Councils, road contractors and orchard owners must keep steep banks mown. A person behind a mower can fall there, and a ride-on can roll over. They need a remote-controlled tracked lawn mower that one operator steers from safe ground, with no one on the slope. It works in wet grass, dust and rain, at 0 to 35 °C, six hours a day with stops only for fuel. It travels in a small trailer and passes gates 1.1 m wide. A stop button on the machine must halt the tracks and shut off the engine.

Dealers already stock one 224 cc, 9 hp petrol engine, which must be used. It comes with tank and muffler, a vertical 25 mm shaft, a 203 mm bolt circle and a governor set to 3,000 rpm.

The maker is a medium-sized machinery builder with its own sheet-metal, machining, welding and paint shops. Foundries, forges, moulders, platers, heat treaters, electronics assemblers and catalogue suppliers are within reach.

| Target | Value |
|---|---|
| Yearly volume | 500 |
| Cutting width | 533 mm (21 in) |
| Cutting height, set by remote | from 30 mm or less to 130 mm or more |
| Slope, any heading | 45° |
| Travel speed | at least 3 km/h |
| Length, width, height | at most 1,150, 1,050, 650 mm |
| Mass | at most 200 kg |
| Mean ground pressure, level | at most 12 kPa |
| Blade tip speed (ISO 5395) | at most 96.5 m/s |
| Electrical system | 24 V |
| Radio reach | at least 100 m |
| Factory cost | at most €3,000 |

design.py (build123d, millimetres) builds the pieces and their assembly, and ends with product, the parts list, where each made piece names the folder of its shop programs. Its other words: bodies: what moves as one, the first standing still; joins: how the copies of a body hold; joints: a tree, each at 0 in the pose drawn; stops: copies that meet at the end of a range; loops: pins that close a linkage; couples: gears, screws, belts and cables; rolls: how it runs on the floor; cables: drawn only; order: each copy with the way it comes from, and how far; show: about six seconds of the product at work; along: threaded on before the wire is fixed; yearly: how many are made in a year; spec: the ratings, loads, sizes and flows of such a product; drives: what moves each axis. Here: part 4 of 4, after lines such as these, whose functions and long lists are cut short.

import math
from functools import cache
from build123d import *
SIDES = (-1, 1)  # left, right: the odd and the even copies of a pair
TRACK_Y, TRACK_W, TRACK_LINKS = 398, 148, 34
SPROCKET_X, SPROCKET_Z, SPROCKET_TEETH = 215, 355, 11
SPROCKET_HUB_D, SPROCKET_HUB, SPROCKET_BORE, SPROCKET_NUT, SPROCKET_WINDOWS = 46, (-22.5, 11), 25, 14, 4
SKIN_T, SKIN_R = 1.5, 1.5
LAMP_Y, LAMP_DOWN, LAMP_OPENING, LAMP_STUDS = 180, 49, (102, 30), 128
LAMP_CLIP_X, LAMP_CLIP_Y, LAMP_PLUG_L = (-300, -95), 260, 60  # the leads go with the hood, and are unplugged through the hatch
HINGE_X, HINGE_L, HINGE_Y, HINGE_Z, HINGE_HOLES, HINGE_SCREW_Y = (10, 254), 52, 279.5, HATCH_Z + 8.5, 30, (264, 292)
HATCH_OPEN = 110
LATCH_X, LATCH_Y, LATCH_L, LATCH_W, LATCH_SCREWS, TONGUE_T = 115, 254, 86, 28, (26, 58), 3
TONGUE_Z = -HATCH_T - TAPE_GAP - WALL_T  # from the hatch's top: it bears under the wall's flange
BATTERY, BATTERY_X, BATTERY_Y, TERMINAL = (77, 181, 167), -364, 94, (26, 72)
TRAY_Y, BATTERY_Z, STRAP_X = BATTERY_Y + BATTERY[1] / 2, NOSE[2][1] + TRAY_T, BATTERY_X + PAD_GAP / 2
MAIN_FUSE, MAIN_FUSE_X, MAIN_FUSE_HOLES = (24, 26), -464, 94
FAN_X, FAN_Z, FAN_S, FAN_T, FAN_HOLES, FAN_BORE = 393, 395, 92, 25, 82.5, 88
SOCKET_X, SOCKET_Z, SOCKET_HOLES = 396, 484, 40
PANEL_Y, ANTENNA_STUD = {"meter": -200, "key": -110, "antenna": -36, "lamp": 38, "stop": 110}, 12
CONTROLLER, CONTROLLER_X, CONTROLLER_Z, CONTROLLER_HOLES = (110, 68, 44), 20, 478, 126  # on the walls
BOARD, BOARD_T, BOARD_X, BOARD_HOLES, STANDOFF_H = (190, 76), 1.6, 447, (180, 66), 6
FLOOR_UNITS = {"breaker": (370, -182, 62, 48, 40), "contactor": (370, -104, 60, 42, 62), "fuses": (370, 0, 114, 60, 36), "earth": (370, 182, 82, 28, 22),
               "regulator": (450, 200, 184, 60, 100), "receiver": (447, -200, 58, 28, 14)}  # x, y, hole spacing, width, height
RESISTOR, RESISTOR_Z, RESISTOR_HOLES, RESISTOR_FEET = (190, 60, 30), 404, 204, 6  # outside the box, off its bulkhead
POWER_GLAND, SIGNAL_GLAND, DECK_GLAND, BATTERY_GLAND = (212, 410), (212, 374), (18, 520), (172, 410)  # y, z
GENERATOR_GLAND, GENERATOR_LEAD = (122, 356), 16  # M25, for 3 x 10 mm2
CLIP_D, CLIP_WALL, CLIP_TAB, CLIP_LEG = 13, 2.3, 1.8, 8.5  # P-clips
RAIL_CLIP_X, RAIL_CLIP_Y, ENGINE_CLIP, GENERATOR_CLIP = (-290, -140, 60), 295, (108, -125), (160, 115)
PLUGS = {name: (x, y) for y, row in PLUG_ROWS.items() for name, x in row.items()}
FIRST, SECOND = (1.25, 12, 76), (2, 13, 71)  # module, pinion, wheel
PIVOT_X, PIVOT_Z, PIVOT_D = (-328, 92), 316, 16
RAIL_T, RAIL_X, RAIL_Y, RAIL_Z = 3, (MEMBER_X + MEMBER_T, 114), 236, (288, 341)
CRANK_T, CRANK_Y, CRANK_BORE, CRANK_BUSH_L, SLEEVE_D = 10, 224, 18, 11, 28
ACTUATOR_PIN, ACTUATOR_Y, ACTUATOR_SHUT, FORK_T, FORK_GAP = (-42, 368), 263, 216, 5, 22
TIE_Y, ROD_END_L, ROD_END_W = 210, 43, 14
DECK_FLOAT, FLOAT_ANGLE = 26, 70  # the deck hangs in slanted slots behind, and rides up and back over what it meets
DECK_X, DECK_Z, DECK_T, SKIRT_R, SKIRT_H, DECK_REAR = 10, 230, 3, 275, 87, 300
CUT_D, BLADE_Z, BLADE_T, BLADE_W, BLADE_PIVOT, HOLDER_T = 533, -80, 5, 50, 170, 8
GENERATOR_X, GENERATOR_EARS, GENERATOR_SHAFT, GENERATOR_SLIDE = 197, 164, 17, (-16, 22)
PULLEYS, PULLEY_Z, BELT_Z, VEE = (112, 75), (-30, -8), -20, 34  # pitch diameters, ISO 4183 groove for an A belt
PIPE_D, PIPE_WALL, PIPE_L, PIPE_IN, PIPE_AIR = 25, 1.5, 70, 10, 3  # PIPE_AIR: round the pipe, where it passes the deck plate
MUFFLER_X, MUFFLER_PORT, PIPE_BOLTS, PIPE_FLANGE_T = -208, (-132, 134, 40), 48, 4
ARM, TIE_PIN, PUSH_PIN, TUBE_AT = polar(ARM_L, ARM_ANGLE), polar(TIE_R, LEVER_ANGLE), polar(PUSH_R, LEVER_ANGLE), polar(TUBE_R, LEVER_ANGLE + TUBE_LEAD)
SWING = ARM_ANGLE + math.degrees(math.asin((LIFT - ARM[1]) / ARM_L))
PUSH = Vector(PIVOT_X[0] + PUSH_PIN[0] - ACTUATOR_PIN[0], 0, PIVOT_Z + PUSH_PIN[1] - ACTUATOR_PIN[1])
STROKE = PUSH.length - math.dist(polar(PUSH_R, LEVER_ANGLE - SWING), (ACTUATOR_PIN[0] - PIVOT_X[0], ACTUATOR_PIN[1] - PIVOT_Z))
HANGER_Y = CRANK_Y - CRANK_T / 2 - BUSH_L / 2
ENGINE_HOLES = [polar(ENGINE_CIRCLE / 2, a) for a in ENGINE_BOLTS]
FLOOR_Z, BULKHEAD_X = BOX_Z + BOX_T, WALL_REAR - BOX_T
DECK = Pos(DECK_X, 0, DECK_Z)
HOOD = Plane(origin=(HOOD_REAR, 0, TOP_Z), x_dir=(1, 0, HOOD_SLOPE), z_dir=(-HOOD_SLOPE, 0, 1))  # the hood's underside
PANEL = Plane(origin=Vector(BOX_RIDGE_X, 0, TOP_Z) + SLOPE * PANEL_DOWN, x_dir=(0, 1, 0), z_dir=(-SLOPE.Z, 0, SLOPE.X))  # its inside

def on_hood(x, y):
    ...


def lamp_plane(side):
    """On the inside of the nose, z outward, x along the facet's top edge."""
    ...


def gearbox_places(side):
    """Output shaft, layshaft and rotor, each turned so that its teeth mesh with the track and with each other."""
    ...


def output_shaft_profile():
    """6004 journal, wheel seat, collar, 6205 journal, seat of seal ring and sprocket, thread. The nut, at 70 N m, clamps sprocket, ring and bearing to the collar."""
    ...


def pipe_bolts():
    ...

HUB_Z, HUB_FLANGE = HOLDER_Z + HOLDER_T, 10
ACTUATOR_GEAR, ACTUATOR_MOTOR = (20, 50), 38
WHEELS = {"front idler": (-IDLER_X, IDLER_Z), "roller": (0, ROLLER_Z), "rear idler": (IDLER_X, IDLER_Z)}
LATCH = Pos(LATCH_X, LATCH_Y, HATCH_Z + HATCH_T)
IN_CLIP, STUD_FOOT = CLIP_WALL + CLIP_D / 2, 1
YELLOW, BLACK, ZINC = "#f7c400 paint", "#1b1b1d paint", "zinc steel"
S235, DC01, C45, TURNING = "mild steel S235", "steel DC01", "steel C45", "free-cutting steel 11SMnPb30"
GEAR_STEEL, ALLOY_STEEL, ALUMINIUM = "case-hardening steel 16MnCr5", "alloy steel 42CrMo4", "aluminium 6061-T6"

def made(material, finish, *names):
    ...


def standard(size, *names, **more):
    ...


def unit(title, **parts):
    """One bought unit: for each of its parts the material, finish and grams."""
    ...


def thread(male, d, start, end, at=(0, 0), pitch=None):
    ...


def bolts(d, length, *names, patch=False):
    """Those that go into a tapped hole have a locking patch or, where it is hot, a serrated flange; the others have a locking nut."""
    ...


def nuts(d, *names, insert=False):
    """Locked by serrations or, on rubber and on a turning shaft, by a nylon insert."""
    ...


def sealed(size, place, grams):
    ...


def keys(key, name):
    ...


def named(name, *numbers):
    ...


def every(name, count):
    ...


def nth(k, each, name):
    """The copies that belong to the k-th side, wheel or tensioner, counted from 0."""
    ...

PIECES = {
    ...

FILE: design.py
    **made(ALUMINIUM, "aluminium", "Engine pulley", "Generator pulley"),
    **made(ALUMINIUM, BLACK, "Gear cover"),
    **made(GEAR_STEEL, "steel", "Layshaft", "Output gear", "Lay gear"),
    **made(ALLOY_STEEL, "steel", "Output shaft"),
    **made(ALLOY_STEEL, BLACK, "Blade"),
    **made("rubber NBR", "black rubber", "Case gasket", "Motor gasket"),
    **made("rubber EPDM", "black rubber", "Front flap", "Rear flap", "Side flap"),
    **made("foam", "black rubber", "Battery pad", "Air filter"),
    **made("FR4", "green plastic", "Control board"),
    **made("galvanised steel DX51D", ZINC, "Heat shield"),
    **made(S235, BLACK, "Front hanger"),

    **unit("endless rubber track 148 x 60 x 34, steel cord", Track=("rubber", "black rubber", 7500)),
    **unit("brushless motor 24 V 800 W 3000 rpm, Hall sensors, 4 N m spring brake, pinion shaft m1.25 z12",
           Motor_housing=("aluminium A380", BLACK, 1300), Motor_stator=("electrical steel M400-50A", "copper", 2300), Motor_brake=("steel", "steel", 800), Motor_rotor=("steel", "steel", 1400)),
    **unit("self-locking linear actuator with 10 mm eyes and end switches, 24 V 2.5 A, 1500 N, 6 mm/s, 100 travel, IP65", Actuator_housing=("aluminium", BLACK, 950), Actuator_rod=("stainless steel 304", "steel", 200)),

    **unit("petrol engine 224 cc 9 hp, vertical shaft 25 mm, governed to 3000 rpm, automatic choke, 24 V and recoil start, 24 V fuel shut-off valve, with tank and bottom-outlet muffler",
           Crankcase=("aluminium A380", "#55575a paint", 7400, *[thread(False, 8, 0, 16, p) for p in ENGINE_HOLES]),
           Crankshaft=("steel", "steel", 4400, thread(False, 10, HUB_Z + 5, HUB_Z + 29)), Engine_shroud=("PP", "black plastic", 900),
           Recoil_starter=("steel DC01", "#6a6a70 paint", 600), Fuel_tank=("HDPE", "black plastic", 600),
           Muffler=("steel DC01", BLACK, 1100, *[thread(False, 6, MUFFLER_PORT[2], MUFFLER_PORT[2] + PIPE_IN + 2, p) for p in pipe_bolts()])),
    **unit("permanent-magnet generator 28 V 2000 W at 4500 rpm, three-phase", Generator_housing=("aluminium A380", "aluminium", 2600),
           Generator_rotor=("steel", "steel", 1500, thread(False, 8, PULLEY_Z[0] + 1, PULLEY_Z[0] + 19))),
    **standard("cogged V-belt AX, 13 x 8, inside length 660", "Belt", material="rubber", finish="black rubber", grams=73, flexible=True),
    **unit("LED work lamp 24 V 9 W, flush mount, IP67", Lamp_housing=("aluminium A380", BLACK, 130), Lamp_reflector=("PC", "chrome", 8), Lamp_lens=("PC", "clear", 10),
           Lamp_screw=("stainless steel 304", "steel", 0.5)),
    **unit("sealed in-line connector, 2 pins, 5 A, IP67", Lamp_plug=("PA6", "black plastic", 12)),
    **unit("die-cast stop hinge 52 x 45, opens 110 degrees", Hinge_fixed_leaf=("zinc", "chrome", 45), Hinge_moving_leaf=("zinc", "chrome", 38)),
    **unit("quarter-turn cam latch with flat handle and detent", Latch_body=("zinc", "chrome", 70, *[thread(False, 4, 0, 4.6, (d, 0)) for d in LATCH_SCREWS]),
           Latch_handle=("zinc", "chrome", 28, thread(True, 6, TONGUE_Z - 2.4, TONGUE_Z - 13.2))),
    **unit("rod end SI 10 T/K, female M10, ISO 12240-4", Rod_end=("steel", ZINC, 55, {**thread(False, 10, 0, 0), "from": [ROD_END_L, 0, 0], "to": [ROD_END_L - 22, 0, 0]}),
           Rod_end_ball=("bearing steel 100Cr6", "steel", 17)),
    **unit("sealed lead-acid battery 12 V 20 Ah, AGM, for use on its side", Battery=("ABS", "black plastic", 5900)),
    **unit("brushless motor controller 24 V, 40 A, 80 A peak, with brake output, potted, IP67", Motor_controller=("aluminium", "aluminium", 420)),
    **unit("radio receiver 2.4 GHz, 6 channels, 5 V, IP65, with SMA socket, in a set with its paired handheld transmitter", Receiver=("ABS", "black plastic", 25)),
    **unit("puck antenna 2.4 GHz, M12 stud, IP67, with coaxial lead and SMA plug", Antenna=("ASA", "black plastic", 35, thread(True, ANTENNA_STUD, 0, -12, pitch=1))),
    **unit("hex lock nut M12x1, 15 across flats", Antenna_nut=("steel", ZINC, 2, thread(False, ANTENNA_STUD, 0, 3, pitch=1))),
    **unit("bolt-down fuse MEGA 175 A, 32 V, in a covered holder", Main_fuse=("PBT-GF30", "black plastic", 70)),
    **unit("covered fuse box, 32 V, three inlets: 2 x 80 A; 50, 20 and 10 A; 80 A", Fuse_box=("PBT-GF30", "black plastic", 190)),
    **unit("earth bar 200 A, covered, with studs", Earth_bar=("PBT-GF30", "black plastic", 70)),
    **unit("rubber-lined P-clip 13 x 12, DIN 3016, zinc plated", Cable_clip=("steel", "black rubber", 6)),
    **unit("rubber-lined P-clip 16 x 12, DIN 3016, zinc plated", Generator_clip=("steel", "black rubber", 8)),
    **unit("circuit breaker 48 V DC 150 A", Breaker=("PBT-GF30", "black plastic", 130)),
    **unit("contactor 200 A, coil 24 V 0.3 A", Contactor=("PBT-GF30", "black plastic", 260)),
    **unit("three-phase rectifier and charge regulator 28 V 70 A, fan-cooled, 0.3 K/W, with a 30 A dump-load output from 29.5 V", Regulator=("aluminium", "aluminium", 1100)),
    **unit("aluminium-clad brake resistor 1 ohm, 300 W, 900 W for a minute, IP65", Brake_resistor=("aluminium", "aluminium", 600)),
    **unit("fan 9225, 24 V 3 W, IP55", Fan_frame=("PBT-GF30", "black plastic", 65), Fan_rotor=("PBT-GF30", "black plastic", 35)),
    **unit("charging socket 24 V 10 A, with sprung cap", Charging_socket=("PA6", "black plastic", 25)),
    **unit("battery meter 24 V", Battery_meter=("ABS", "black plastic", 30)),
    **unit("key switch 22 mm, 24 V 10 A", Key_switch=("PA6", "black plastic", 45, thread(True, 22, 0, -13, pitch=1.5))),
    **unit("LED pilot lamp 22 mm, 24 V", Fault_lamp=("PC", "orange plastic", 20, thread(True, 22, 0, -13, pitch=1.5))),
    **unit("emergency stop button, 22 mm barrel, latching mushroom, 2 NC, IP65", Stop_button=("PA6", "red plastic", 50, thread(True, 22, 0, -13, pitch=1.5))),
    **unit("panel nut M22 x 1.5", Panel_nut=("PA6", "black plastic", 2, thread(False, 22, 0, 4, pitch=1.5))),
    **unit("nylon cable gland M20 x 1.5 with multi-hole insert, IP68", Gland=("PA6", "black plastic", 11, thread(True, 20, 0, -9, pitch=1.5))),
    **unit("gland lock nut M20 x 1.5, nylon", Gland_nut=("PA6", "black plastic", 2, thread(False, 20, 0, 5, pitch=1.5))),
    **unit("nylon cable gland M25 x 1.5, cable 9 to 17 mm, IP68", Generator_gland=("PA6", "black plastic", 19, thread(True, 25, 0, -9, pitch=1.5))),
    **unit("gland lock nut M25 x 1.5, nylon", Generator_gland_nut=("PA6", "black plastic", 3, thread(False, 25, 0, 6, pitch=1.5))),
    **unit("self-adhesive EPDM foam tape 10 x 2, 1200 long", Cover_seal=("foam", "black rubber", 4)),
    **unit("self-adhesive EPDM foam tape 10 x 2, 200 long", Hatch_buffer=("foam", "black rubber", 0.6)),
    **unit("rotary shaft seal 30 x 40 x 7, type A, nbr", Shaft_seal=("rubber NBR", "black rubber", 6)),
    **unit("inner ring LR 25 x 30 x 12.5, hardened and ground", Seal_ring=("bearing steel 100Cr6", "steel", 20)),
    **unit("bore circlip DIN 472 47 x 1.75, groove 49.5 x 1.85", Wheel_circlip=("spring steel", "blackened steel", 7)),
    **unit("bore circlip DIN 472 52 x 2, groove 55 x 2.15", Output_circlip=("spring steel", "blackened steel", 8)),
    **unit("flanged plain bush 16 x 18 x 12, flange 24, ISO 3547, tinned steel lined with PTFE, 250 MPa", Crank_bush=("steel", "steel", 6)),
    **unit("weld stud M5 x 12, ISO 13918 PT, steel 4.8, copper plated", Lamp_stud=(S235, YELLOW, 2, thread(True, 5, 2, 12))),
    **unit("weld stud M5 x 16, ISO 13918 PT, steel 4.8, copper plated", Flap_stud=(S235, YELLOW, 2.6, thread(True, 5, 2, 16))),
    **unit("clevis pin ISO2341 B 10 x 40, 3.2 mm cross hole, zinc-plated", Rear_clevis_pin=("steel", ZINC, 32)),
    **unit("clevis pin 10 x 70 with a groove for a DIN 6799 clip, zinc-plated", Front_clevis_pin=("steel", ZINC, 50)),
    **standard("R-clip 2.5 mm, for 9 to 13 mm pin, DIN11024, zinc-plated", "R-clip", material="spring steel", finish=ZINC, grams=4, flexible=True),
    **unit("large washer ISO7093 M10, 10.5 x 30 x 2.5, zinc plated", Roller_washer=("steel", ZINC, 12)),
    **unit("heavy washer DIN6340 M8, 8.4 x 23 x 4, hardened, zinc plated", Pulley_washer=("steel", ZINC, 11)),
    **keys("second", "Output gear key"), **keys("first", "Lay gear key"), **keys("sprocket", "Sprocket key"), **keys("cutter", "Cutter key"), **keys("generator", "Generator key"),
    **bolts(10, 20, "Hanger bolt", patch=True), **bolts(10, 25, "Idler bolt", "Roller bolt", patch=True), **bolts(10, 30, "Cutter bolt", patch=True),
    **bolts(8, 16, "Engine bolt", "Holder bolt", patch=True), **bolts(6, 12, "Hood bolt", "Strap bolt", "Rear cover bolt", patch=True),
    **bolts(6, 12, "Tailpipe bolt, serrated"), **bolts(8, 25, "Generator bolt"), **bolts(6, 16, "Guard bolt"), **bolts(6, 20, "Flap bolt"), **bolts(5, 12, "Clip bolt", "Shield bolt, serrated"),
    **nuts(8, "Case nut", "Generator nut"), **nuts(6, "Guard nut", "Latch nut"), **nuts(5, "Lamp nut", "Hinge nut", "Controller nut", "Clip nut"),
    **nuts(SPROCKET_NUT, "Sprocket nut", insert=True), **nuts(6, "Flap nut", insert=True), **nuts(5, "Side flap nut", insert=True),
    **sealed("6204", "Wheel", 106), **sealed("6205", "Output", 128), **sealed("6004", "Cover", 69), **sealed("6002", "Lay", 30),
    **standard("ISO4017 M10x120", "Draw bolt"), **standard("ISO4032 M10", "Draw nut"), **standard("ISO4035 M10", "Tie nut"),
    **standard("ISO4762 M10x30", "Tie screw, thread lock"), **standard("ISO4762 M8x25", "Case screw"), **standard("ISO4762 M6x40", "Motor screw, thread lock"),
    **standard("ISO7380 M6x30", "Cover screw, thread lock"), **standard("ISO10642 M5x20", "Wall hinge screw"), **standard("ISO10642 M5x16", "Hatch hinge screw"),
    **standard("ISO10642 M10x30", "Blade bolt"),
    **unit("button head socket screw M8 x 20, class 10.9, zinc plated, with locking patch", Pulley_bolt=("steel, class 10.9", ZINC, 10, thread(True, 8, -1, -20))),
    **standard("ISO7045 M3x6", "Board screw, locking patch"), **standard("ISO7045 M4x6", "Latch screw, thread lock"), **standard("ISO7045 M4x8", "Unit screw, locking patch"),
    **standard("ISO7045 M4x12", "Meter screw", "Grille screw"), **standard("ISO7045 M4x16", "Socket screw"), **standard("ISO7045 M4x40", "Fan screw"),
    **standard("ISO10511 M4", "Fan nut", "Socket nut", "Meter nut"), **standard("ISO7040 M10", "Blade nut"),
    **standard("ISO7089 M10", "Tie washer", "Clevis washer"), **standard("ISO7089 M16", "Pivot washer"),
    **standard("ISO4026 M6x8", "Pivot set screw, thread lock"), **standard("ISO2338 6x20", "Dowel"), **standard("DIN6799 12", "Pivot clip"), **standard("DIN6799 8", "Clevis clip"),
    **standard("CLINCH M4", "Clinch nut M4"), **standard("CLINCH M6", "Clinch nut M6"), **standard("STANDOFF M3x8", "Standoff"), **standard("STANDOFF M5x18", "Shield standoff"),
}
PIECES["Controller stud"], PIECES["Rear tube"] = PIECES["Lamp stud"], PIECES["Front tube"]
PIECES["Output shaft"]["threads"] = [thread(True, SPROCKET_NUT, output_shaft_profile()[-1][1], output_shaft_profile()[-4][1] + 3)]

HANDS = list(enumerate(("left", "right")))
WHEEL_NAMES = ["Idler-1", "Roller-1", "Idler-2", "Idler-3", "Roller-2", "Idler-4"]
WHEEL_BODIES = [f"{hand} {name}" for _, hand in HANDS for name in WHEELS]
ENGINE = ["Crankcase-1", "Crankshaft-1", "Engine shroud-1", "Recoil starter-1", "Fuel tank-1", "Muffler-1"]


def each(n, *names):
    return [f"{name}-{n}" for name in names]


def on_crank(n):
    return each(n, "Crank bush", "Rod end ball", "Tie screw, thread lock", "Hanger bush", "Hanger bolt") + named("Tie washer", n, n + 4)


BODIES = {
    "frame": [],
    **{body: [WHEEL_NAMES[k], *nth(k, 2, "Wheel bearing outer"), f"Wheel circlip-{k + 1}"] for k, body in enumerate(WHEEL_BODIES)},
    **{f"{hand} sprocket": each(k + 1, "Output shaft", "Output gear", "Output gear key", "Sprocket", "Sprocket key", "Sprocket nut",
                                "Output bearing inner", "Cover bearing inner", "Seal ring") for k, hand in HANDS},
    **{f"{hand} layshaft": each(k + 1, "Layshaft", "Lay gear", "Lay gear key") + nth(k, 2, "Lay bearing inner") for k, hand in HANDS},
    **{f"{hand} rotor": each(k + 1, "Motor rotor") for k, hand in HANDS},
    "front crank": [*every("Front crank", 2), *every("Fork cheek", 4), "Cross tube-1", *on_crank(1), *on_crank(2), *every("Front clevis pin", 2),
                    *named("Clevis washer", 3, 4), *every("Clevis clip", 2)],
    **{f"{hand} rear crank": each(k + 1, "Rear crank") + on_crank(k + 3) for k, hand in HANDS},
    **{f"{hand} tie rod": each(k + 1, "Tie rod", "Rod end", "Tie nut") + each(k + 3, "Rod end", "Tie nut") for k, hand in HANDS},
    **{f"{hand} actuator": each(k + 1, "Actuator housing") for k, hand in HANDS},
    **{f"{hand} ram": each(k + 1, "Actuator rod") for k, hand in HANDS},
    "deck": [*each(1, "Deck plate", "Deck skirt", "Generator housing", "Belt", "Belt guard", "Rear flap", "Rear strip", "Tailpipe", "Tailpipe flange", "Generator clip"), ENGINE[0], *ENGINE[2:],
             *every("Engine bolt", 3), *[c for n in (1, 2) for c in each(n, "Front hanger", "Deck hanger", "Generator bolt", "Generator nut", "Tailpipe bolt, serrated")],
             *[c for n in (1, 2, 3, 4) for c in each(n, "Guard bolt", "Guard nut")],
             *[c for n in range(6, 10) for c in each(n, "Flap bolt", "Flap nut")], "Cable clip-7", *[c for n in (7, 8) for c in each(n, "Clip bolt", "Clip nut")]],
    "cutter": [*each(1, "Crankshaft", "Cutter key", "Engine pulley", "Cutter hub", "Blade holder", "Cutter bolt"),
               *[c for n in (1, 2) for c in each(n, "Holder bolt", "Blade bush", "Blade bolt", "Blade nut")]],
    "front blade": ["Blade-1"], "rear blade": ["Blade-2"],
    "generator": each(1, "Generator rotor", "Generator key", "Generator pulley", "Pulley washer", "Pulley bolt"),
    "hatch": [*each(1, "Hinge rail", "Latch rail", "Latch body", "Hatch buffer"), *every("Hatch bow", 2), *every("Hatch rib", 2), *every("Hinge moving leaf", 2), *every("Hatch hinge screw", 4),
              *every("Hinge nut", 4), *every("Latch screw, thread lock", 2)],
    "latch": each(1, "Latch handle", "Latch tongue", "Latch nut"),
}


def joined(how, to, *others):
    return [[other, to, how] for other in others]


JOINS = [
    *joined("weld", "Cross tube-1", *every("Front crank", 2), *every("Fork cheek", 4)),
    *joined("weld", "Deck plate-1", "Deck skirt-1", *every("Front hanger", 2), *every("Deck hanger", 2)),
    *joined("weld", "Hood spine-1", "Left hood-1", "Right hood-1", *every("Hood cheek", 2)),
    *joined("weld", "Hinge rail-1", *every("Hatch bow", 2)), *joined("weld", "Latch rail-1", *every("Hatch bow", 2)),
    *joined("weld", "Front member-1", "Front tube-1", "Battery tray-1", "Left lift rail-1", "Right lift rail-1"),
    ["Rear tube-1", "Box tray-1", "weld"], ["Tailpipe flange-1", "Tailpipe-1", "weld"],
    ["Battery pad-5", "Battery-1", "glue"], ["Cover seal-1", "Rear cover-1", "glue"], ["Hatch buffer-1", "Latch rail-1", "glue"],
    *joined("press", "Front member-1", *every("Clinch nut M6", 3)),
    *joined("press", "Box tray-1", *named("Clinch nut M6", 4, 5, 6, 15, 16), *every("Clinch nut M4", 14), *every("Standoff", 6)),
    *joined("press", "Battery tray-1", *named("Clinch nut M6", 7, 8, 9, 10), *named("Clinch nut M4", 15, 16), *every("Shield standoff", 4)),
]
for k, hand in HANDS:
    n, rail, lugs = k + 1, f"Inner rail-{k + 1}", nth(k, 4, "Tension lug")
    wall, lift, hood, side = [f"{hand.title()} {name}-1" for name in ("wall", "lift rail", "hood", "box side")]
    JOINS += [
        *joined("weld", wall, *each(n, "Inner rail", "Beam brace", "Front gusset", "Gusset", "Rear gusset", "Wall rib", "Side mesh"), *lugs[1::2], *named("Pivot sleeve", n, n + 2),
                *nth(k, 2, "Controller stud"), *nth(k, 2, "Flap stud"), "Front member-1", "Front tube-1", "Rear tube-1", "Box tray-1", lift, side),
        *joined("press", wall, *nth(k + 5, 2, "Clinch nut M6")),
        [f"Hatch rib-{n}", f"Hatch bow-{n}", "weld"], *joined("glue", f"Battery strap-{n}", *nth(k, 2, "Battery pad")),
        *joined("weld", rail, f"Beam brace-{n}", *lugs[::2]),
        *joined("weld", lift, f"Wall rib-{n}", *nth(k, 2, "Actuator lug"), *named("Pivot sleeve", n, n + 2)),
        *joined("weld", "Box tray-1", side),
        *joined("weld", hood, *each(n, "Nose edge", "Hood cheek", "Hood inset"), *nth(k, 2, "Lamp stud"), *nth(k + 2, 2, "Lamp stud")),
        [f"Lamp plug-{n}", f"Cable clip-{7 + 2 * n}", "clamp"], [f"Air filter-{n}", f"Fan grille-{n}", "glue"],
        *joined("press", f"Gear case-{n}", *each(n, "Shaft seal", "Output bearing outer"), *nth(k, 2, "Dowel")), [f"Output circlip-{n}", f"Gear case-{n}", "snap"],
        *joined("press", f"Output shaft-{n}", *each(n, "Output gear", "Output bearing inner", "Cover bearing inner")),
        *joined("press", f"Layshaft-{n}", f"Lay gear-{n}", *nth(k, 2, "Lay bearing inner")),
        [f"Crank bush-{n}", f"Front crank-{n}", "press"], [f"Crank bush-{n + 2}", f"Rear crank-{n}", "press"],
        [f"R-clip-{n}", f"Rear clevis pin-{n}", "snap"], [f"Clevis clip-{n}", f"Front clevis pin-{n}", "snap"],
        *[[f"Pivot clip-{m}", f"Pivot pin-{m}", "snap"] for m in (n, n + 2)],
    ]
for k, name in enumerate(WHEEL_NAMES):
    JOINS += [*joined("press", name, *nth(k, 2, "Wheel bearing outer")), [f"Wheel circlip-{k + 1}", name, "snap"]]

X, Y, Z = Vector(1, 0, 0), Vector(0, 1, 0), Vector(0, 0, 1)


def hinge(name, on, at, axis=Y, moves=None, **more):
    return {"name": name, "type": "hinge", "on": on, "moves": moves or name, "at": at, "axis": axis, **more}


def pin_at(side, k, pin, y):
    return PIVOT_X[k] + pin[0], side * y, PIVOT_Z + pin[1]


JOINTS = [
    hinge("lift", "frame", (PIVOT_X[0], 0, PIVOT_Z), moves="front crank", range=[0, SWING]),
    hinge("deck", "front crank", pin_at(0, 0, ARM, 0), lifts_off=True),
    hinge("cutter", "deck", DECK.position, -Z),
    hinge("generator", "deck", DECK.position + X * GENERATOR_X, -Z),
    *[hinge(name, "cutter", DECK.position + Vector(s * BLADE_PIVOT, 0, BLADE_Z), Z, holds_by="load") for s, name in zip(SIDES, ("front blade", "rear blade"))],  # flung out by the spin
    hinge("hatch", "frame", (0, -HINGE_Y, HINGE_Z), X, range=[0, HATCH_OPEN], after={"latch": 90}, holds_by="hand"),
    hinge("latch", "hatch", LATCH.position, Z, range=[0, 90], holds_by=["Latch body-1", "Latch handle-1"]),
]
LOOPS, COUPLES, DRIVES = [], [{"follows": "generator", "drive": "cutter", "between": ["Generator pulley-1", "Engine pulley-1"], "belt": "Belt-1"}], []
for (k, hand), s in zip(HANDS, SIDES):
    n, (output, lay, rotor) = k + 1, [place.position for place in gearbox_places(s)]
    JOINTS += [
        hinge(f"{hand} sprocket", "frame", (SPROCKET_X, s * TRACK_Y, SPROCKET_Z), -Y), hinge(f"{hand} layshaft", "frame", lay, -Y), hinge(f"{hand} rotor", "frame", rotor, -Y),
        *[hinge(f"{hand} {name}", "frame", (x, s * TRACK_Y, z), -Y) for name, (x, z) in WHEELS.items()],
        hinge(f"{hand} rear crank", "frame", pin_at(s, 1, (0, 0), CRANK_Y)),
        hinge(f"{hand} tie rod", "front crank", pin_at(s, 0, TIE_PIN, TIE_Y)),
        hinge(f"{hand} actuator", "frame", (ACTUATOR_PIN[0], s * ACTUATOR_Y, ACTUATOR_PIN[1])),
        {"name": f"{hand} ram", "type": "slide", "on": f"{hand} actuator", "moves": f"{hand} ram", "at": pin_at(s, 0, PUSH_PIN, ACTUATOR_Y),
         "axis": PUSH.normalized(), "range": [-STROKE, 0]},  # its end switches lie 2 to 3 beyond
    ]
    LOOPS += [{"between": [f"{hand} ram", "front crank"], "at": pin_at(s, 0, PUSH_PIN, ACTUATOR_Y), "axis": Y},
              {"between": [f"{hand} tie rod", f"{hand} rear crank"], "at": pin_at(s, 1, TIE_PIN, TIE_Y), "axis": Y},
              {"between": ["deck", f"{hand} rear crank"], "at": pin_at(s, 1, ARM, HANGER_Y), "axis": Y, "type": "slot", "along": X.rotate(Axis.Y, -FLOAT_ANGLE)}]
    COUPLES += [{"follows": f"{hand} layshaft", "drive": f"{hand} sprocket", "ratio": -SECOND[2] / SECOND[1], "between": each(n, "Layshaft", "Output gear")},
                {"follows": f"{hand} rotor", "drive": f"{hand} layshaft", "ratio": -FIRST[2] / FIRST[1], "between": each(n, "Motor rotor", "Lay gear")},
                *[{"follows": f"{hand} {name}", "drive": f"{hand} sprocket", "between": [WHEEL_NAMES[3 * k + j], f"Sprocket-{n}"], "belt": f"Track-{n}"} for j, name in enumerate(WHEELS)]]
    DRIVES += [{"joint": f"{hand} sprocket", "by": each(n, "Motor stator", "Motor rotor"), "rated": 79, "peak": 165, "speed": 520, "brake": True}]
DRIVES += [{"joint": "lift", "by": each(1, "Actuator housing", "Actuator rod"), "rated": 110, "peak": 110, "speed": 3.6, "brake": True},
           {"joint": "cutter", "by": ENGINE[:2], "rated": 14, "peak": 15, "speed": 18000}]


# ---- Order of assembly; each weldment is powder coated between its last seam and its first screw

def put(names, way=None, travel=60, **more):
    return {"put": [names] if isinstance(names, str) else names, **({"from": way, "travel": travel} if way else {}), **more}


def group(name, steps, way=None, travel=60, **more):
    return [{"group": name, "steps": steps}, put("@" + name, way, travel, **more)]


def bearing(name, n):
    return each(n, f"{name} bearing outer", f"{name} bearing inner")


def side_steps(k):
    n, out, lugs, hand = k + 1, Y * SIDES[k], nth(k, 4, "Tension lug"), HANDS[k][1].title()
    return [put(f"{hand} wall-1"), put(nth(k + 5, 2, "Clinch nut M6"), -HOOD.z_dir, 20), put(f"Beam brace-{n}", -out, 150), put(f"Inner rail-{n}", -Z, 100), put(lugs[::2], -Z, 80),
            put(lugs[1::2] + each(n, "Front gusset", "Gusset", "Rear gusset"), out, 140), put(f"Wall rib-{n}", -out),
            put(f"{hand} lift rail-1", -out), put(named("Pivot sleeve", n, n + 2), -out, 90),
            *[put(lug, -out, 90) for lug in nth(k, 2, "Actuator lug")[::-1]], put([f"Side mesh-{n}", *nth(k, 2, "Controller stud")], -out, 90), put(nth(k, 2, "Flap stud"), -out, 30)]


def clip_steps(numbers, way, clips=None):
    screwed = [clips or named("Cable clip", *numbers), named("Clip bolt", *numbers)]
    return [*[put(names, path=[Z * 35, way * 80, Z * 300]) for names in screwed], put(named("Clip nut", *numbers), -Z, 20)]


def wheel_steps(k):
    out, collars, ends = Y * SIDES[k // 3], nth(k, 2, "Wheel collar"), k // 3 * 2 + k % 3 // 2
    steps = [put(WHEEL_NAMES[k]), put(bearing("Wheel", 2 * k + 1), out), put(f"Wheel spacer-{k + 1}", out), put(bearing("Wheel", 2 * k + 2), out),
             put(f"Wheel circlip-{k + 1}", out), put(collars[0], -out), put(collars[1], out)]
    steps = [*group(WHEEL_BODIES[k], steps, -Z, 150), put(f"Axle-{k + 1}", out, 90)]
    for w, way in enumerate((-out, out)):
        if k % 3 == 1:
            steps += [put(name, way, 30) for name in each(k // 3 * 2 + w + 1, "Roller washer", "Roller bolt")]
            continue
        j, end = 2 * ends + w, X * (k % 3 - 1)
        draw_nuts = nth(j, 3, "Draw nut")
        steps += group(f"tensioner {j + 1}", [put(f"Tension bracket-{j + 1}"), put(f"Draw bolt-{j + 1}", end, 170), *[put(nut, -end, 130) for nut in draw_nuts[:2]]], end, 240)
        steps += [put(draw_nuts[2], -end, 70), put(f"Idler bolt-{j + 1}", way, 30)]
    return steps


def drive_steps(k):
    n, out = k + 1, Y * SIDES[k]
    key_ways = [(place * Pos(1, 0)).position - place.position for place in gearbox_places(SIDES[k])]
    output, lay, _ = [place.position for place in gearbox_places(SIDES[k])]
    layshaft = [put(f"Layshaft-{n}"), put(f"Lay gear key-{n}", key_ways[1]), put(f"Lay gear-{n}", -out), put(bearing("Lay", 2 * n - 1), out), put(bearing("Lay", 2 * n), -out)]
    shafts = [put(f"Output shaft-{n}"), put(f"Output gear key-{n}", key_ways[0]), put(f"Output gear-{n}", -out), put(bearing("Cover", n), -out),
              *group(f"layshaft {n}", layshaft, (lay - output).normalized())]
    # Every bearing is pressed by the ring that is tight: a sleeve through the snout backs the 6205 while the meshed shafts go in
    box = [put(f"Gear case-{n}"), put(bearing("Output", n), -out, 130), put(f"Output circlip-{n}", -out, 130), put(nth(k, 2, "Dowel"), -out),
           *group(f"shafts {n}", shafts, -out, 200), put(f"Case gasket-{n}", -out), put(f"Gear cover-{n}", -out),
           put(nth(k, 4, "Cover screw, thread lock"), -out), put(f"Shaft seal-{n}", out, 80), put(f"Seal ring-{n}", out, 80)]
    return [*group(f"gearbox {n}", box, path=[-out * 170, Z * 400]), put(nth(k, 3, "Case screw"), -out, 90), put(nth(k, 3, "Case nut"), out, 20),
            put(f"Motor gasket-{n}", -out, 20), put(each(n, "Motor housing", "Motor stator", "Motor brake", "Motor rotor"), path=[-out * 35, -X * 40, Z * 200]),
            *[put(screw, path=[-out * 246, Z * 250]) for screw in nth(k, 4, "Motor screw, thread lock")],
            put(f"Sprocket key-{n}", key_ways[0], 20), *[put(name, out, 80) for name in each(n, "Sprocket", "Sprocket nut")],
            put(f"Track-{n}", in_place="wound"),  # endless: levered on with both end idlers run back in their slots, then tensioned
            *[put(names, -out, 25) for names in (f"Side flap-{n}", f"Side strip-{n}", nth(k, 2, "Side flap nut"))]]


def pivot_steps(n):
    out = Y * SIDES[(n - 1) % 2]
    return [put(f"Pivot pin-{n}", out, 110), put(f"Pivot set screw, thread lock-{n}", -Z, 30), put(f"Pivot washer-{n}", -out, 20), put(f"Pivot clip-{n}", Z, 30)]


def linkage_steps(k):
    n, out = k + 1, Y * SIDES[k]
    over = [-out * 16, X * 15, Z * 300]  # behind the cross tube
    tie = [put(f"Tie rod-{n}"), *[put(names, X * way) for m, way in ((n, -1), (n + 2, 1)) for names in (f"Tie nut-{m}", each(m, "Rod end", "Rod end ball"))]]
    return [*group(f"rear crank {n}", [put(f"Rear crank-{n}"), put(f"Crank bush-{n + 2}", out)], -out), *pivot_steps(n), *pivot_steps(n + 2),
            put(each(n, "Actuator housing", "Actuator rod"), turn={"at": pin_at(0, 0, PUSH_PIN, 0), "axis": Y, "angle": -9}, path=[X * 45, -out * 120]),
            put(f"Rear clevis pin-{n}", path=[-out * 80, Z * 300]), put(f"Clevis washer-{n}", path=[out * 12, Z * 10, -X * 500]), put(f"R-clip-{n}", Z, 40),
            put(f"Front clevis pin-{n}", path=[-out * 80, -X * 200]), put(f"Clevis washer-{n + 2}", path=[out * 12, -X * 200]), put(f"Clevis clip-{n}", -X, 30),
            put(named("Tie washer", n, n + 2), path=over), *group(f"tie rod {n}", tie, path=over), put(named("Tie washer", n + 4, n + 6), path=over),
            put(named("Tie screw, thread lock", n, n + 2), path=[-out * 40, *over[1:]]), put(f"Motor controller-{n}", -out, 120), put(nth(k, 2, "Controller nut"), -out, 120)]


def hanger_steps(n):
    out = Y * SIDES[(n - 1) % 2]
    past = X * 130 if n == 2 else -X * 50  # behind the muffler, or ahead of the air cleaner
    path = [-out * 21, past, -out * 60, Z * 300] if n < 3 else [-out * 60, -Z * 68, X * 300]
    return [put(name, path=path) for name in each(n, "Hanger bush", "Hanger bolt")]


def battery_steps(k):
    pads = [put(pad, way, 100) for pad, way in zip(nth(k, 2, "Battery pad"), (-Z, -X))]
    return group(f"battery {k + 1}", [put(f"Battery strap-{k + 1}"), *pads, put(f"Battery-{k + 1}", -Z, 100), *[put("Battery pad-5", Y)] * (k == 0)], -X, 260)


ENGINE_STEPS = [put(ENGINE), *group("tailpipe", [put("Tailpipe-1"), put("Tailpipe flange-1", Z, 30)], -Z), put(every("Tailpipe bolt, serrated", 2), -Z)]
DECK_STEPS = [
    put("Deck plate-1"), put("Deck skirt-1", -Z), put(every("Front hanger", 2) + every("Deck hanger", 2), Z), *clip_steps((7, 8), X, ["Cable clip-7", "Generator clip-1"]),
    put(each(1, "Generator housing", "Generator rotor"), Z), put(every("Generator bolt", 2), -Z), put(every("Generator nut", 2), Z, 30),
    *group("engine", ENGINE_STEPS, Z, 100), put(every("Engine bolt", 3), -Z),
    put(each(1, "Cutter key", "Generator key"), X, 20), put(each(1, "Engine pulley", "Generator pulley"), -Z), put("Pulley washer-1", -Z), put("Pulley bolt-1", -Z),
    put("Belt-1", in_place="wound"),  # endless: laid in with the generator slid forward, then tensioned
    put("Belt guard-1", -Z, 100), put(every("Guard bolt", 4), -Z), put(every("Guard nut", 4), Z, 30),
    *group("cutter", [put("Cutter hub-1"), put("Blade holder-1", -Z), *[put(every(name, 2), -Z) for name in ("Holder bolt", "Blade", "Blade bush", "Blade bolt")],
                      put(every("Blade nut", 2), Z)], -Z, 100), put("Cutter bolt-1", -Z),
    put("Rear flap-1", X), put("Rear strip-1", X), put(named("Flap bolt", 6, 7, 8, 9), X), put(named("Flap nut", 6, 7, 8, 9), -X, 14)]
LAMP_OUT = [lamp_plane(s).z_dir for s in SIDES]
HOOD_STEPS = [
    put("Hood spine-1"), put("Left hood-1", -Y), put("Right hood-1", Y), put(every("Hood cheek", 2), Z), put(every("Hood inset", 2), -Z, 30), put("Nose edge-1", -Y), put("Nose edge-2", Y),
    *[put(names, -LAMP_OUT[k], 40) for k in (0, 1) for names in (nth(k, 2, "Lamp stud"), each(k + 1, "Lamp housing", "Lamp reflector", "Lamp lens") + nth(k, 4, "Lamp screw"), nth(k, 2, "Lamp nut"))],
    *[put(named(name, *range(first, first + 4)), -HOOD.z_dir, 30) for name, first in (("Lamp stud", 5), ("Cable clip", 8))], put(every("Lamp plug", 2), HOOD.x_dir),
    put(named("Lamp nut", 5, 6, 7, 8), -HOOD.z_dir, 30)]
HATCH_STEPS = [
    put("Hinge rail-1"), put(every("Hatch bow", 2), Z), put("Latch rail-1", -Z), put(every("Hatch rib", 2), -Z),
    *[put(each(n, "Hinge moving leaf", "Hinge fixed leaf"), Z) for n in (1, 2)], put(every("Hatch hinge screw", 4), Z), put(every("Hinge nut", 4), -Z),
    put(each(1, "Latch body", "Latch handle"), Z), put(every("Latch screw, thread lock", 2), -Z), put("Hatch buffer-1", -Z)]
COVER_STEPS = [
    put("Rear cover-1"), put("Cover seal-1", -PANEL.z_dir, 8),
    put(each(1, "Battery meter", "Key switch", "Fault lamp", "Stop button", "Antenna"), PANEL.z_dir), put(every("Meter screw", 2), PANEL.z_dir),
    put([*every("Meter nut", 2), *every("Panel nut", 3), "Antenna nut-1"], -PANEL.z_dir)]
TRAY_STEPS = [
    put("Box tray-1"), put(named("Clinch nut M6", 4, 5, 6), -X, 20), put(named("Clinch nut M4", 1, 2) + named("Clinch nut M6", 15, 16), X, 30),
    put(named("Clinch nut M4", *range(3, 15)) + every("Standoff", 6), -Z, 20)]
MEMBER_STEPS = [
    put("Front member-1"), put(every("Clinch nut M6", 3), X, 20), put("Front tube-1", -Z, 100),
    *group("battery tray", [put("Battery tray-1"), put(named("Clinch nut M6", 7, 8, 9, 10) + named("Clinch nut M4", 15, 16), -Z, 20),
                            put(named("Shield standoff", 1, 2), Z, 30), put(named("Shield standoff", 3, 4), -X, 30)], Z)]
ORDER = [
    *side_steps(0), *group("front member", MEMBER_STEPS, Y), *group("box tray", TRAY_STEPS, Y), put("Rear tube-1", -Z),
    *group("right side", side_steps(1), Y), put(["Left box side-1", "Right box side-1"], X, 200), *clip_steps((1, 2, 3), Y), *clip_steps((4, 5, 6), -Y),
    *[step for k in range(6) for step in wheel_steps(k)],
    *group("front crank", [put("Cross tube-1"), *[put(name, Y * SIDES[k], 80) for k in (0, 1) for name in (f"Front crank-{k + 1}", *nth(k, 2, "Fork cheek"))],
                           *[put(f"Crank bush-{k + 1}", Y * SIDES[k], 20) for k in (0, 1)]], path=[Z * 20, Z * 18 - X * 40, -X * 260]),
    *drive_steps(0), *drive_steps(1), *linkage_steps(0), *linkage_steps(1),
    put([*every("Gland", 8), "Generator gland-1"], -X, 170), put([*every("Gland nut", 8), "Generator gland nut-1"], X, 40),
    put("Brake resistor-1", -X, 170), put(named("Unit screw, locking patch", 1, 2), -X, 15),
    put("Front flap-1", -X), put("Front strip-1", -X), put(every("Flap bolt", 5), -X), put(every("Flap nut", 5), X, 20),
    put("Heat shield-1", -Z, 200), put(named("Shield bolt, serrated", 1, 2), -Z, 30), put(named("Shield bolt, serrated", 3, 4), X, 30),
    *group("deck", DECK_STEPS, -Z, 550), *[step for n in (1, 2, 3, 4) for step in hanger_steps(n)],
    *[step for k, s in enumerate(SIDES) for step in group(f"grille {k + 1}", [put(f"Fan grille-{k + 1}"), put(f"Air filter-{k + 1}", -Y * s)], Y * s, 10)],
    put(each(1, "Fan frame", "Fan rotor"), Y), put("Charging socket-1", -Y, 30), put(every("Fan screw", 4) + every("Socket screw", 2), -Y, 45),
    put(every("Fan nut", 4) + every("Socket nut", 2), Y, 20), put(every("Grille screw", 4), Y, 13), put(named("Fan nut", 5, 6, 7, 8), -Y, 20),
    put(each(1, "Breaker", "Contactor", "Fuse box", "Earth bar", "Regulator", "Receiver", "Control board"), path=[Z * 80, X * 10, Z * 200]),
    put(named("Unit screw, locking patch", *range(3, 15)) + every("Board screw, locking patch", 6), Z, 30),
    *battery_steps(0), *battery_steps(1), put(every("Strap bolt", 4), Z, 30), put("Main fuse-1", -X), put(named("Unit screw, locking patch", 15, 16), Z, 30),
    *group("rear cover", COVER_STEPS, Z, 250), put(every("Rear cover bolt", 3), X), put(named("Rear cover bolt", 4, 5), -X, 30),
    *group("hatch", HATCH_STEPS, Z, 80), put(every("Wall hinge screw", 4), Z),
    *[put(nth(k, 2, "Hinge nut"), path=[-Z * 10, X * way * 120, Y * 120, Z * 100]) for k, way in ((2, 1), (3, -1))],
    put("Latch tongue-1", path=[-Z * 25, -Y * 100, Z * 100]), put("Latch nut-1", -Z, 25),
    *group("hood", HOOD_STEPS, -X, 450), put(every("Hood bolt", 4), HOOD.z_dir), put(named("Hood bolt", 5, 6, 7), -X)]


# ---- Cables

def cable(d, colour, *corners, bend=4.5):
    """Through corners (x, y, z), or (x, y, z, body) off the frame, each rounded to so many diameters."""
    points, bodies = [Vector(*tuple(c)[:3]) for c in corners], [(*c, "frame")[3] for c in corners]
    ways = [(b - a).normalized() for a, b in zip(points, points[1:])]
    room = [(b - a).length * (0.9 if k in (0, len(ways) - 1) else 0.48) for k, (a, b) in enumerate(zip(points, points[1:]))]
    through = [[bodies[0], points[0], ways[0]]]
    for k, (u, v) in enumerate(zip(ways, ways[1:])):
        back = min(bend * d * math.tan(math.radians(u.get_angle(v)) / 2), *room[k:k + 2])
        through += [[bodies[k + 1], points[k + 1] - u * back, u], [bodies[k + 1], points[k + 1] + v * back, v]]
    return {"d": d, "finish": f"{colour} rubber", "through": [*through, [bodies[-1], points[-1], ways[-1]]]}


def plug(name, z=FLOOR_Z + STANDOFF_H + 11):
    return BOARD_X - PLUGS[name][1], PLUGS[name][0], z


def from_plug(name, z):
    return plug(name), plug(name, z)


def to_panel(name, depth):
    return [PANEL.from_local_coords((PANEL_Y[name], 0, SKIN_T - d)) for d in (depth + 22, depth)]


def looped(name, turn, z, depth=44):
    """To the rear cover by a loop along the box, long enough to lift the cover off and reach the plugs."""
    ends = to_panel(name, depth)
    return [(466, turn, z), (432, turn, z), (432, ends[0].Y + math.copysign(25, turn - ends[0].Y), z), *ends]


def stud(name, dx, dy, z):
    """A terminal on a unit of the box's floor, and the corner above it."""
    x, y, _, _, height = FLOOR_UNITS[name]
    return [(x + dx, y + dy, FLOOR_Z + height), (x + dx, y + dy, z)]


def to_stud(*place):
    return stud(*place)[::-1]

def side_cables(s, hand):
    """Between the box and one side's battery, controller, motor, actuator and lamp."""
    along = lambda x, gland, dy, dz, z: [(x, s * (gland[0] + dy), gland[1] + dz), (275, s * (gland[0] + dy), gland[1] + dz), (205, s * (gland[0] + dy), z), (122, s * (gland[0] + dy), z)]
    signal = lambda name, dy, dz, z: [*from_plug(f"{hand} {name}", SIGNAL_GLAND[1] + dz), *along(419, SIGNAL_GLAND, dy, dz, z)]
    to_controller = lambda y, z: [(112, s * y, z), (CONTROLLER_X + CONTROLLER[0] / 2, s * y, z)]
    lamp = [lamp_plane(s).from_local_coords((x, 0, -22)) for x in (85, LAMP_OPENING[0] / 2 + 3)]
    under_hood = lambda dx: HOOD.from_local_coords((on_hood(LAMP_CLIP_X[1], 0)[0] + dx, s * LAMP_CLIP_Y, -STUD_FOOT - IN_CLIP))
    gland = Vector(ACTUATOR_PIN[0], s * ACTUATOR_Y, ACTUATOR_PIN[1]) + (PUSH * ACTUATOR_GEAR[0] + Vector(PUSH.Z, 0, -PUSH.X) * ACTUATOR_MOTOR) / PUSH.length
    loop = [(204, 146, 567), (140, 192, 556), (50, 192, 522)] if s > 0 else [(162, -100, 562), (130, -160, 515), (70, -185, 500)]
    rail, low = s * RAIL_CLIP_Y, RAIL_Z[1] + IN_CLIP - 2
    inner, outer = [(POLE_X, s * (BATTERY_Y + e * TERMINAL[1]), POLE_Z) for e in SIDES]
    return [
        cable(9, "red", inner, (MAIN_FUSE_X, s * 30, BATTERY_Z + MAIN_FUSE[1])),
        cable(9, "black", outer, (POLE_X, s * 220, 388), (-405, rail, low), (103, rail, low), (103, rail, 434), (103, s * BATTERY_GLAND[0], 434),
              (205, s * BATTERY_GLAND[0], BATTERY_GLAND[1]), *to_stud("earth" if s > 0 else "breaker", -4, -s * 10, BATTERY_GLAND[1])),
        cable(12, "#ff5a14", (232, s * 103, 552), *loop, (-115, s * 162, 488), (-115, s * 289, 480), (CONTROLLER_X - CONTROLLER[0] / 2, s * 289, 480), bend=7),
        cable(6, "red", *stud("fuses", 22, s * 8 - 34, POWER_GLAND[1] + 3.1), *along(394, POWER_GLAND, 0, 3.1, 428), *to_controller(276, 498)),
        cable(6, "black", *stud("earth", 9, s * 5 - 25, POWER_GLAND[1] - 3.1), *along(387 - s * 8, POWER_GLAND, 0, -3.1, 422), *to_controller(284, 484)),
        cable(4, "grey", *signal("drive", 0, 3.3, 412), *to_controller(284, 458)),
        cable(5, "black", *signal("lift", 2.9, -1.7, 406), (85, s * ACTUATOR_Y, 412), (-10, s * ACTUATOR_Y, 402), (*gland, f"{hand} actuator")),
        cable(4, "black", *signal("lamp", -2.9, -1.7, 406), (90, s * 235, 430), (20, s * 250, 530), under_hood(LAMP_PLUG_L), under_hood(LAMP_PLUG_L / 2)),
        cable(4, "black", under_hood(-LAMP_PLUG_L / 2), under_hood(-285), *lamp),
    ]


def on_deck(*corners):
    return [(DECK_X + x, y, DECK_Z + z, "deck") for x, y, z in corners]


def between_motors(s, dy=0, dz=0):
    """Up between the motors and through a gland."""
    y, z = s * DECK_GLAND[0] + dy, DECK_GLAND[1] + dz
    return [(250 - dz, y, 412 + dz), (250 - dz, y, z), (370, y, z)]


def from_engine(dy, dz):
    """From the starter, between engine and generator and through the deck's clip, with slack for the lift."""
    (x, y), z = ENGINE_CLIP, IN_CLIP + dz
    lane = [(91, 100 + dy, 105 + dz), (x + 4 + dy, 100 + dy, 105 + dz), (x + dy, 50, 45 + dz), (x + dy, -55, 45 + dz), (x + dy, y + 25, z), (x + dy, -180 + dy, z), (270 - dz, -180 + dy, 40 + dz)]
    return [*on_deck(*lane), (250 - dz, dy - 150, 400 + dz), *between_motors(-1, dy, dz)]


def generator_lead():
    """Through its clip on the deck, then in a loop that opens as the deck goes down."""
    x, (y, z), high = GENERATOR_CLIP[0], GENERATOR_GLAND, CLIP_WALL + GENERATOR_LEAD / 2
    regulator_x, _, _, width, _ = FLOOR_UNITS["regulator"]
    return [*on_deck((x, 52, high), (x, 182, high), (45, 182, high + 4)), (55, 182, z), (165, 182, z), (245, y, z), (regulator_x - width / 2, y, z)]


POLE_X, POLE_Z = BATTERY_X - BATTERY[2] / 2 - 12, BATTERY_Z + BATTERY[0] / 2 + TERMINAL[0]

# Rails:
#   24 V traction, 160 A peak: two 12 V 20 Ah batteries in series through the 175 A main fuse. Leads of 25 mm2 run along the lift rails, plus on the left
#   to the 150 A breaker and minus on the right to the earth bar. Breaker, 200 A contactor, an 80 A fuse and 10 mm2 leads to each motor controller.
#   28 V charge, 70 A: generator, a lead of 3 x 10 mm2 (57 A a core), regulator, 80 A fuse, to the breaker's battery side: with the breaker open, all behind it is dead.
#   Braking, 30 A: above 29.5 V the regulator switches the brake resistor in, by 2 x 4 mm2; it takes 870 W, and a 45 degree descent returns 740.
#   The breaker also feeds the fuse box's second inlet, for the charging socket's 10 A fuse, a 20 A fuse to the board's supply plug, and the starter:
#   24 V start, 40 A: 50 A fuse, starter, back through the engine's earth lead; its solenoid and the ignition: two relays, by the engine lead.
#   24 V lift, 5 A: the board's self-resetting 7.5 A breaker, two reversing relays, both actuators. A jam trips nothing else.
#   24 V control, 3.5 A: key switch, the board's 5 A fuse. 5 V, 0.1 A: the board's converter, for its processor and the receiver, whose antenna stands outside on the panel.
# The receiver's transmitter is carried by the operator
# Track motors (40 A, 80 A peak), their brakes (0.6 A) and Hall sensors: each on its controller, by the orange silicone hybrid cable (3 x 4 mm2); the grey lead brings the board's command.
# Lamps (0.4 A each): the light relay. Fan (0.15 A) and meter: on the control rail. The engine's fuel valve (0.2 A, open only while fed): across the contactor's coil.
# The stop button's contacts break the contactor's coil and the supply of all relays: the tracks brake, the lift stops, the ignition is earthed and the fuel is shut off.
CABLES = [
    *side_cables(-1, "left"), *side_cables(1, "right"),
    cable(9, "red", *stud("breaker", 16, 16, 430), *to_stud("contactor", 16, 16, 430)),
    cable(9, "red", *stud("contactor", -16, -16, 430), *to_stud("fuses", -16, -38, 430)),
    cable(9, "red", *stud("breaker", 16, -16, 460), *to_stud("fuses", 0, 38, 460)),
    cable(GENERATOR_LEAD, "black", *generator_lead(), bend=3.2),
    cable(6, "red", *stud("regulator", -20, -55, 465), (392, 125, 465), *to_stud("fuses", 22, 40, 440)),
    cable(6, "red", *stud("fuses", -22, 24, 448), *to_stud("breaker", -16, 12, 448)),
    cable(6, "black", *stud("regulator", -20, 55, 450), *to_stud("earth", 9, 30, 450)),
    cable(8, "black", (BULKHEAD_X - RESISTOR_FEET - RESISTOR[2], DECK_GLAND[0], 412), *between_motors(1), (400, 190, 500), *to_stud("regulator", -15, 10, 470)),
    cable(5, "red", *from_engine(-2.7, -2.7)[:-1], *to_stud("fuses", -12, -DECK_GLAND[0] - 2.7, DECK_GLAND[1] - 2.7)),
    cable(5, "black", *from_engine(2.7, -2.7), (370, 80, 490), *to_stud("earth", -7, -28, 450)),
    cable(4, "black", *from_engine(2.7, 2.7), (410, 10, 470), *from_plug("engine", 430)[::-1]),
    cable(4, "black", *from_engine(-2.7, 2.7), (380, -70, 500), *to_stud("contactor", 14, -12, 470)),
    cable(3, "grey", *stud("receiver", -6, 12, 360), (440, -120, 360), (440, -16, 360), *from_plug("receiver", 360)[::-1]),
    cable(3, "black", *stud("receiver", 6, -12, 417), *looped("antenna", 95, 417, 12)),
    cable(3, "red", *from_plug("supply", 376), (425, -40, 385), *to_stud("fuses", 22, 8, 385)),
    cable(3, "black", *from_plug("supply", 368), (450, -50, 368), (450, 95, 368), (408, 105, 385), *to_stud("earth", 9, 0, 385)),
    cable(4, "red", *from_plug("key", 409), *looped("key", 85, 409)),
    cable(4, "black", *from_plug("contactor", 365), (447, -104, 372), (391, -104, 365)),
    cable(3, "black", *from_plug("fan", 377), (485, -70, 377), (480, -265, 385), (FAN_X + 44, -265, FAN_Z), (FAN_X + 44, -281, FAN_Z)),
    cable(3, "black", *from_plug("meter", 401), *looped("meter", 100, 401, 20)),
    cable(3, "black", *from_plug("fault lamp", 393), *looped("lamp", -130, 393)),
    cable(5, "black", *from_plug("stop", 385), *looped("stop", -95, 385)),
    cable(3, "red", (SOCKET_X, -286, SOCKET_Z + 4), (SOCKET_X, -230, SOCKET_Z + 4), *to_stud("fuses", -22, 8, SOCKET_Z + 4)),
    cable(3, "black", (SOCKET_X, -286, SOCKET_Z - 4), (SOCKET_X, -230, SOCKET_Z - 4), *to_stud("earth", -7, 10, SOCKET_Z - 4)),
]

product = {
    "name": "Remote-controlled tracked lawn mower",
    "yearly": 500,
    "pieces": PIECES, "bodies": BODIES, "joins": JOINS, "joints": JOINTS, "loops": LOOPS, "couples": COUPLES, "drives": DRIVES,
    "stops": [{"joint": "hatch", "at": 0, "between": ["Latch rail-1", "Right wall-1"]}, {"joint": "hatch", "at": HATCH_OPEN, "between": each(1, "Hinge moving leaf", "Hinge fixed leaf")}],
    "rolls": {"along": -X, "wheels": []},  # it runs on its tracks, so no wheel meets the ground
    "cables": CABLES,
    "order": ORDER,
    "show": [{"move": {"cutter": 720}, "seconds": 1}, {"move": {"lift": SWING, "cutter": 1800}, "seconds": 1.5, "steady": True},
             {"move": {"roll": 60 * SPROCKET_TEETH, "left sprocket": 360, "right sprocket": 360, "cutter": 3600}, "seconds": 2.5, "steady": True}, {"move": {"lift": 0, "cutter": 4320}, "seconds": 1}],
    # At rest it tips backward at 42 degrees with the deck up and at 46 with it down, forward at 46, sideways at 52.
    "spec": {"grams": 155000, "volts": 24},
}
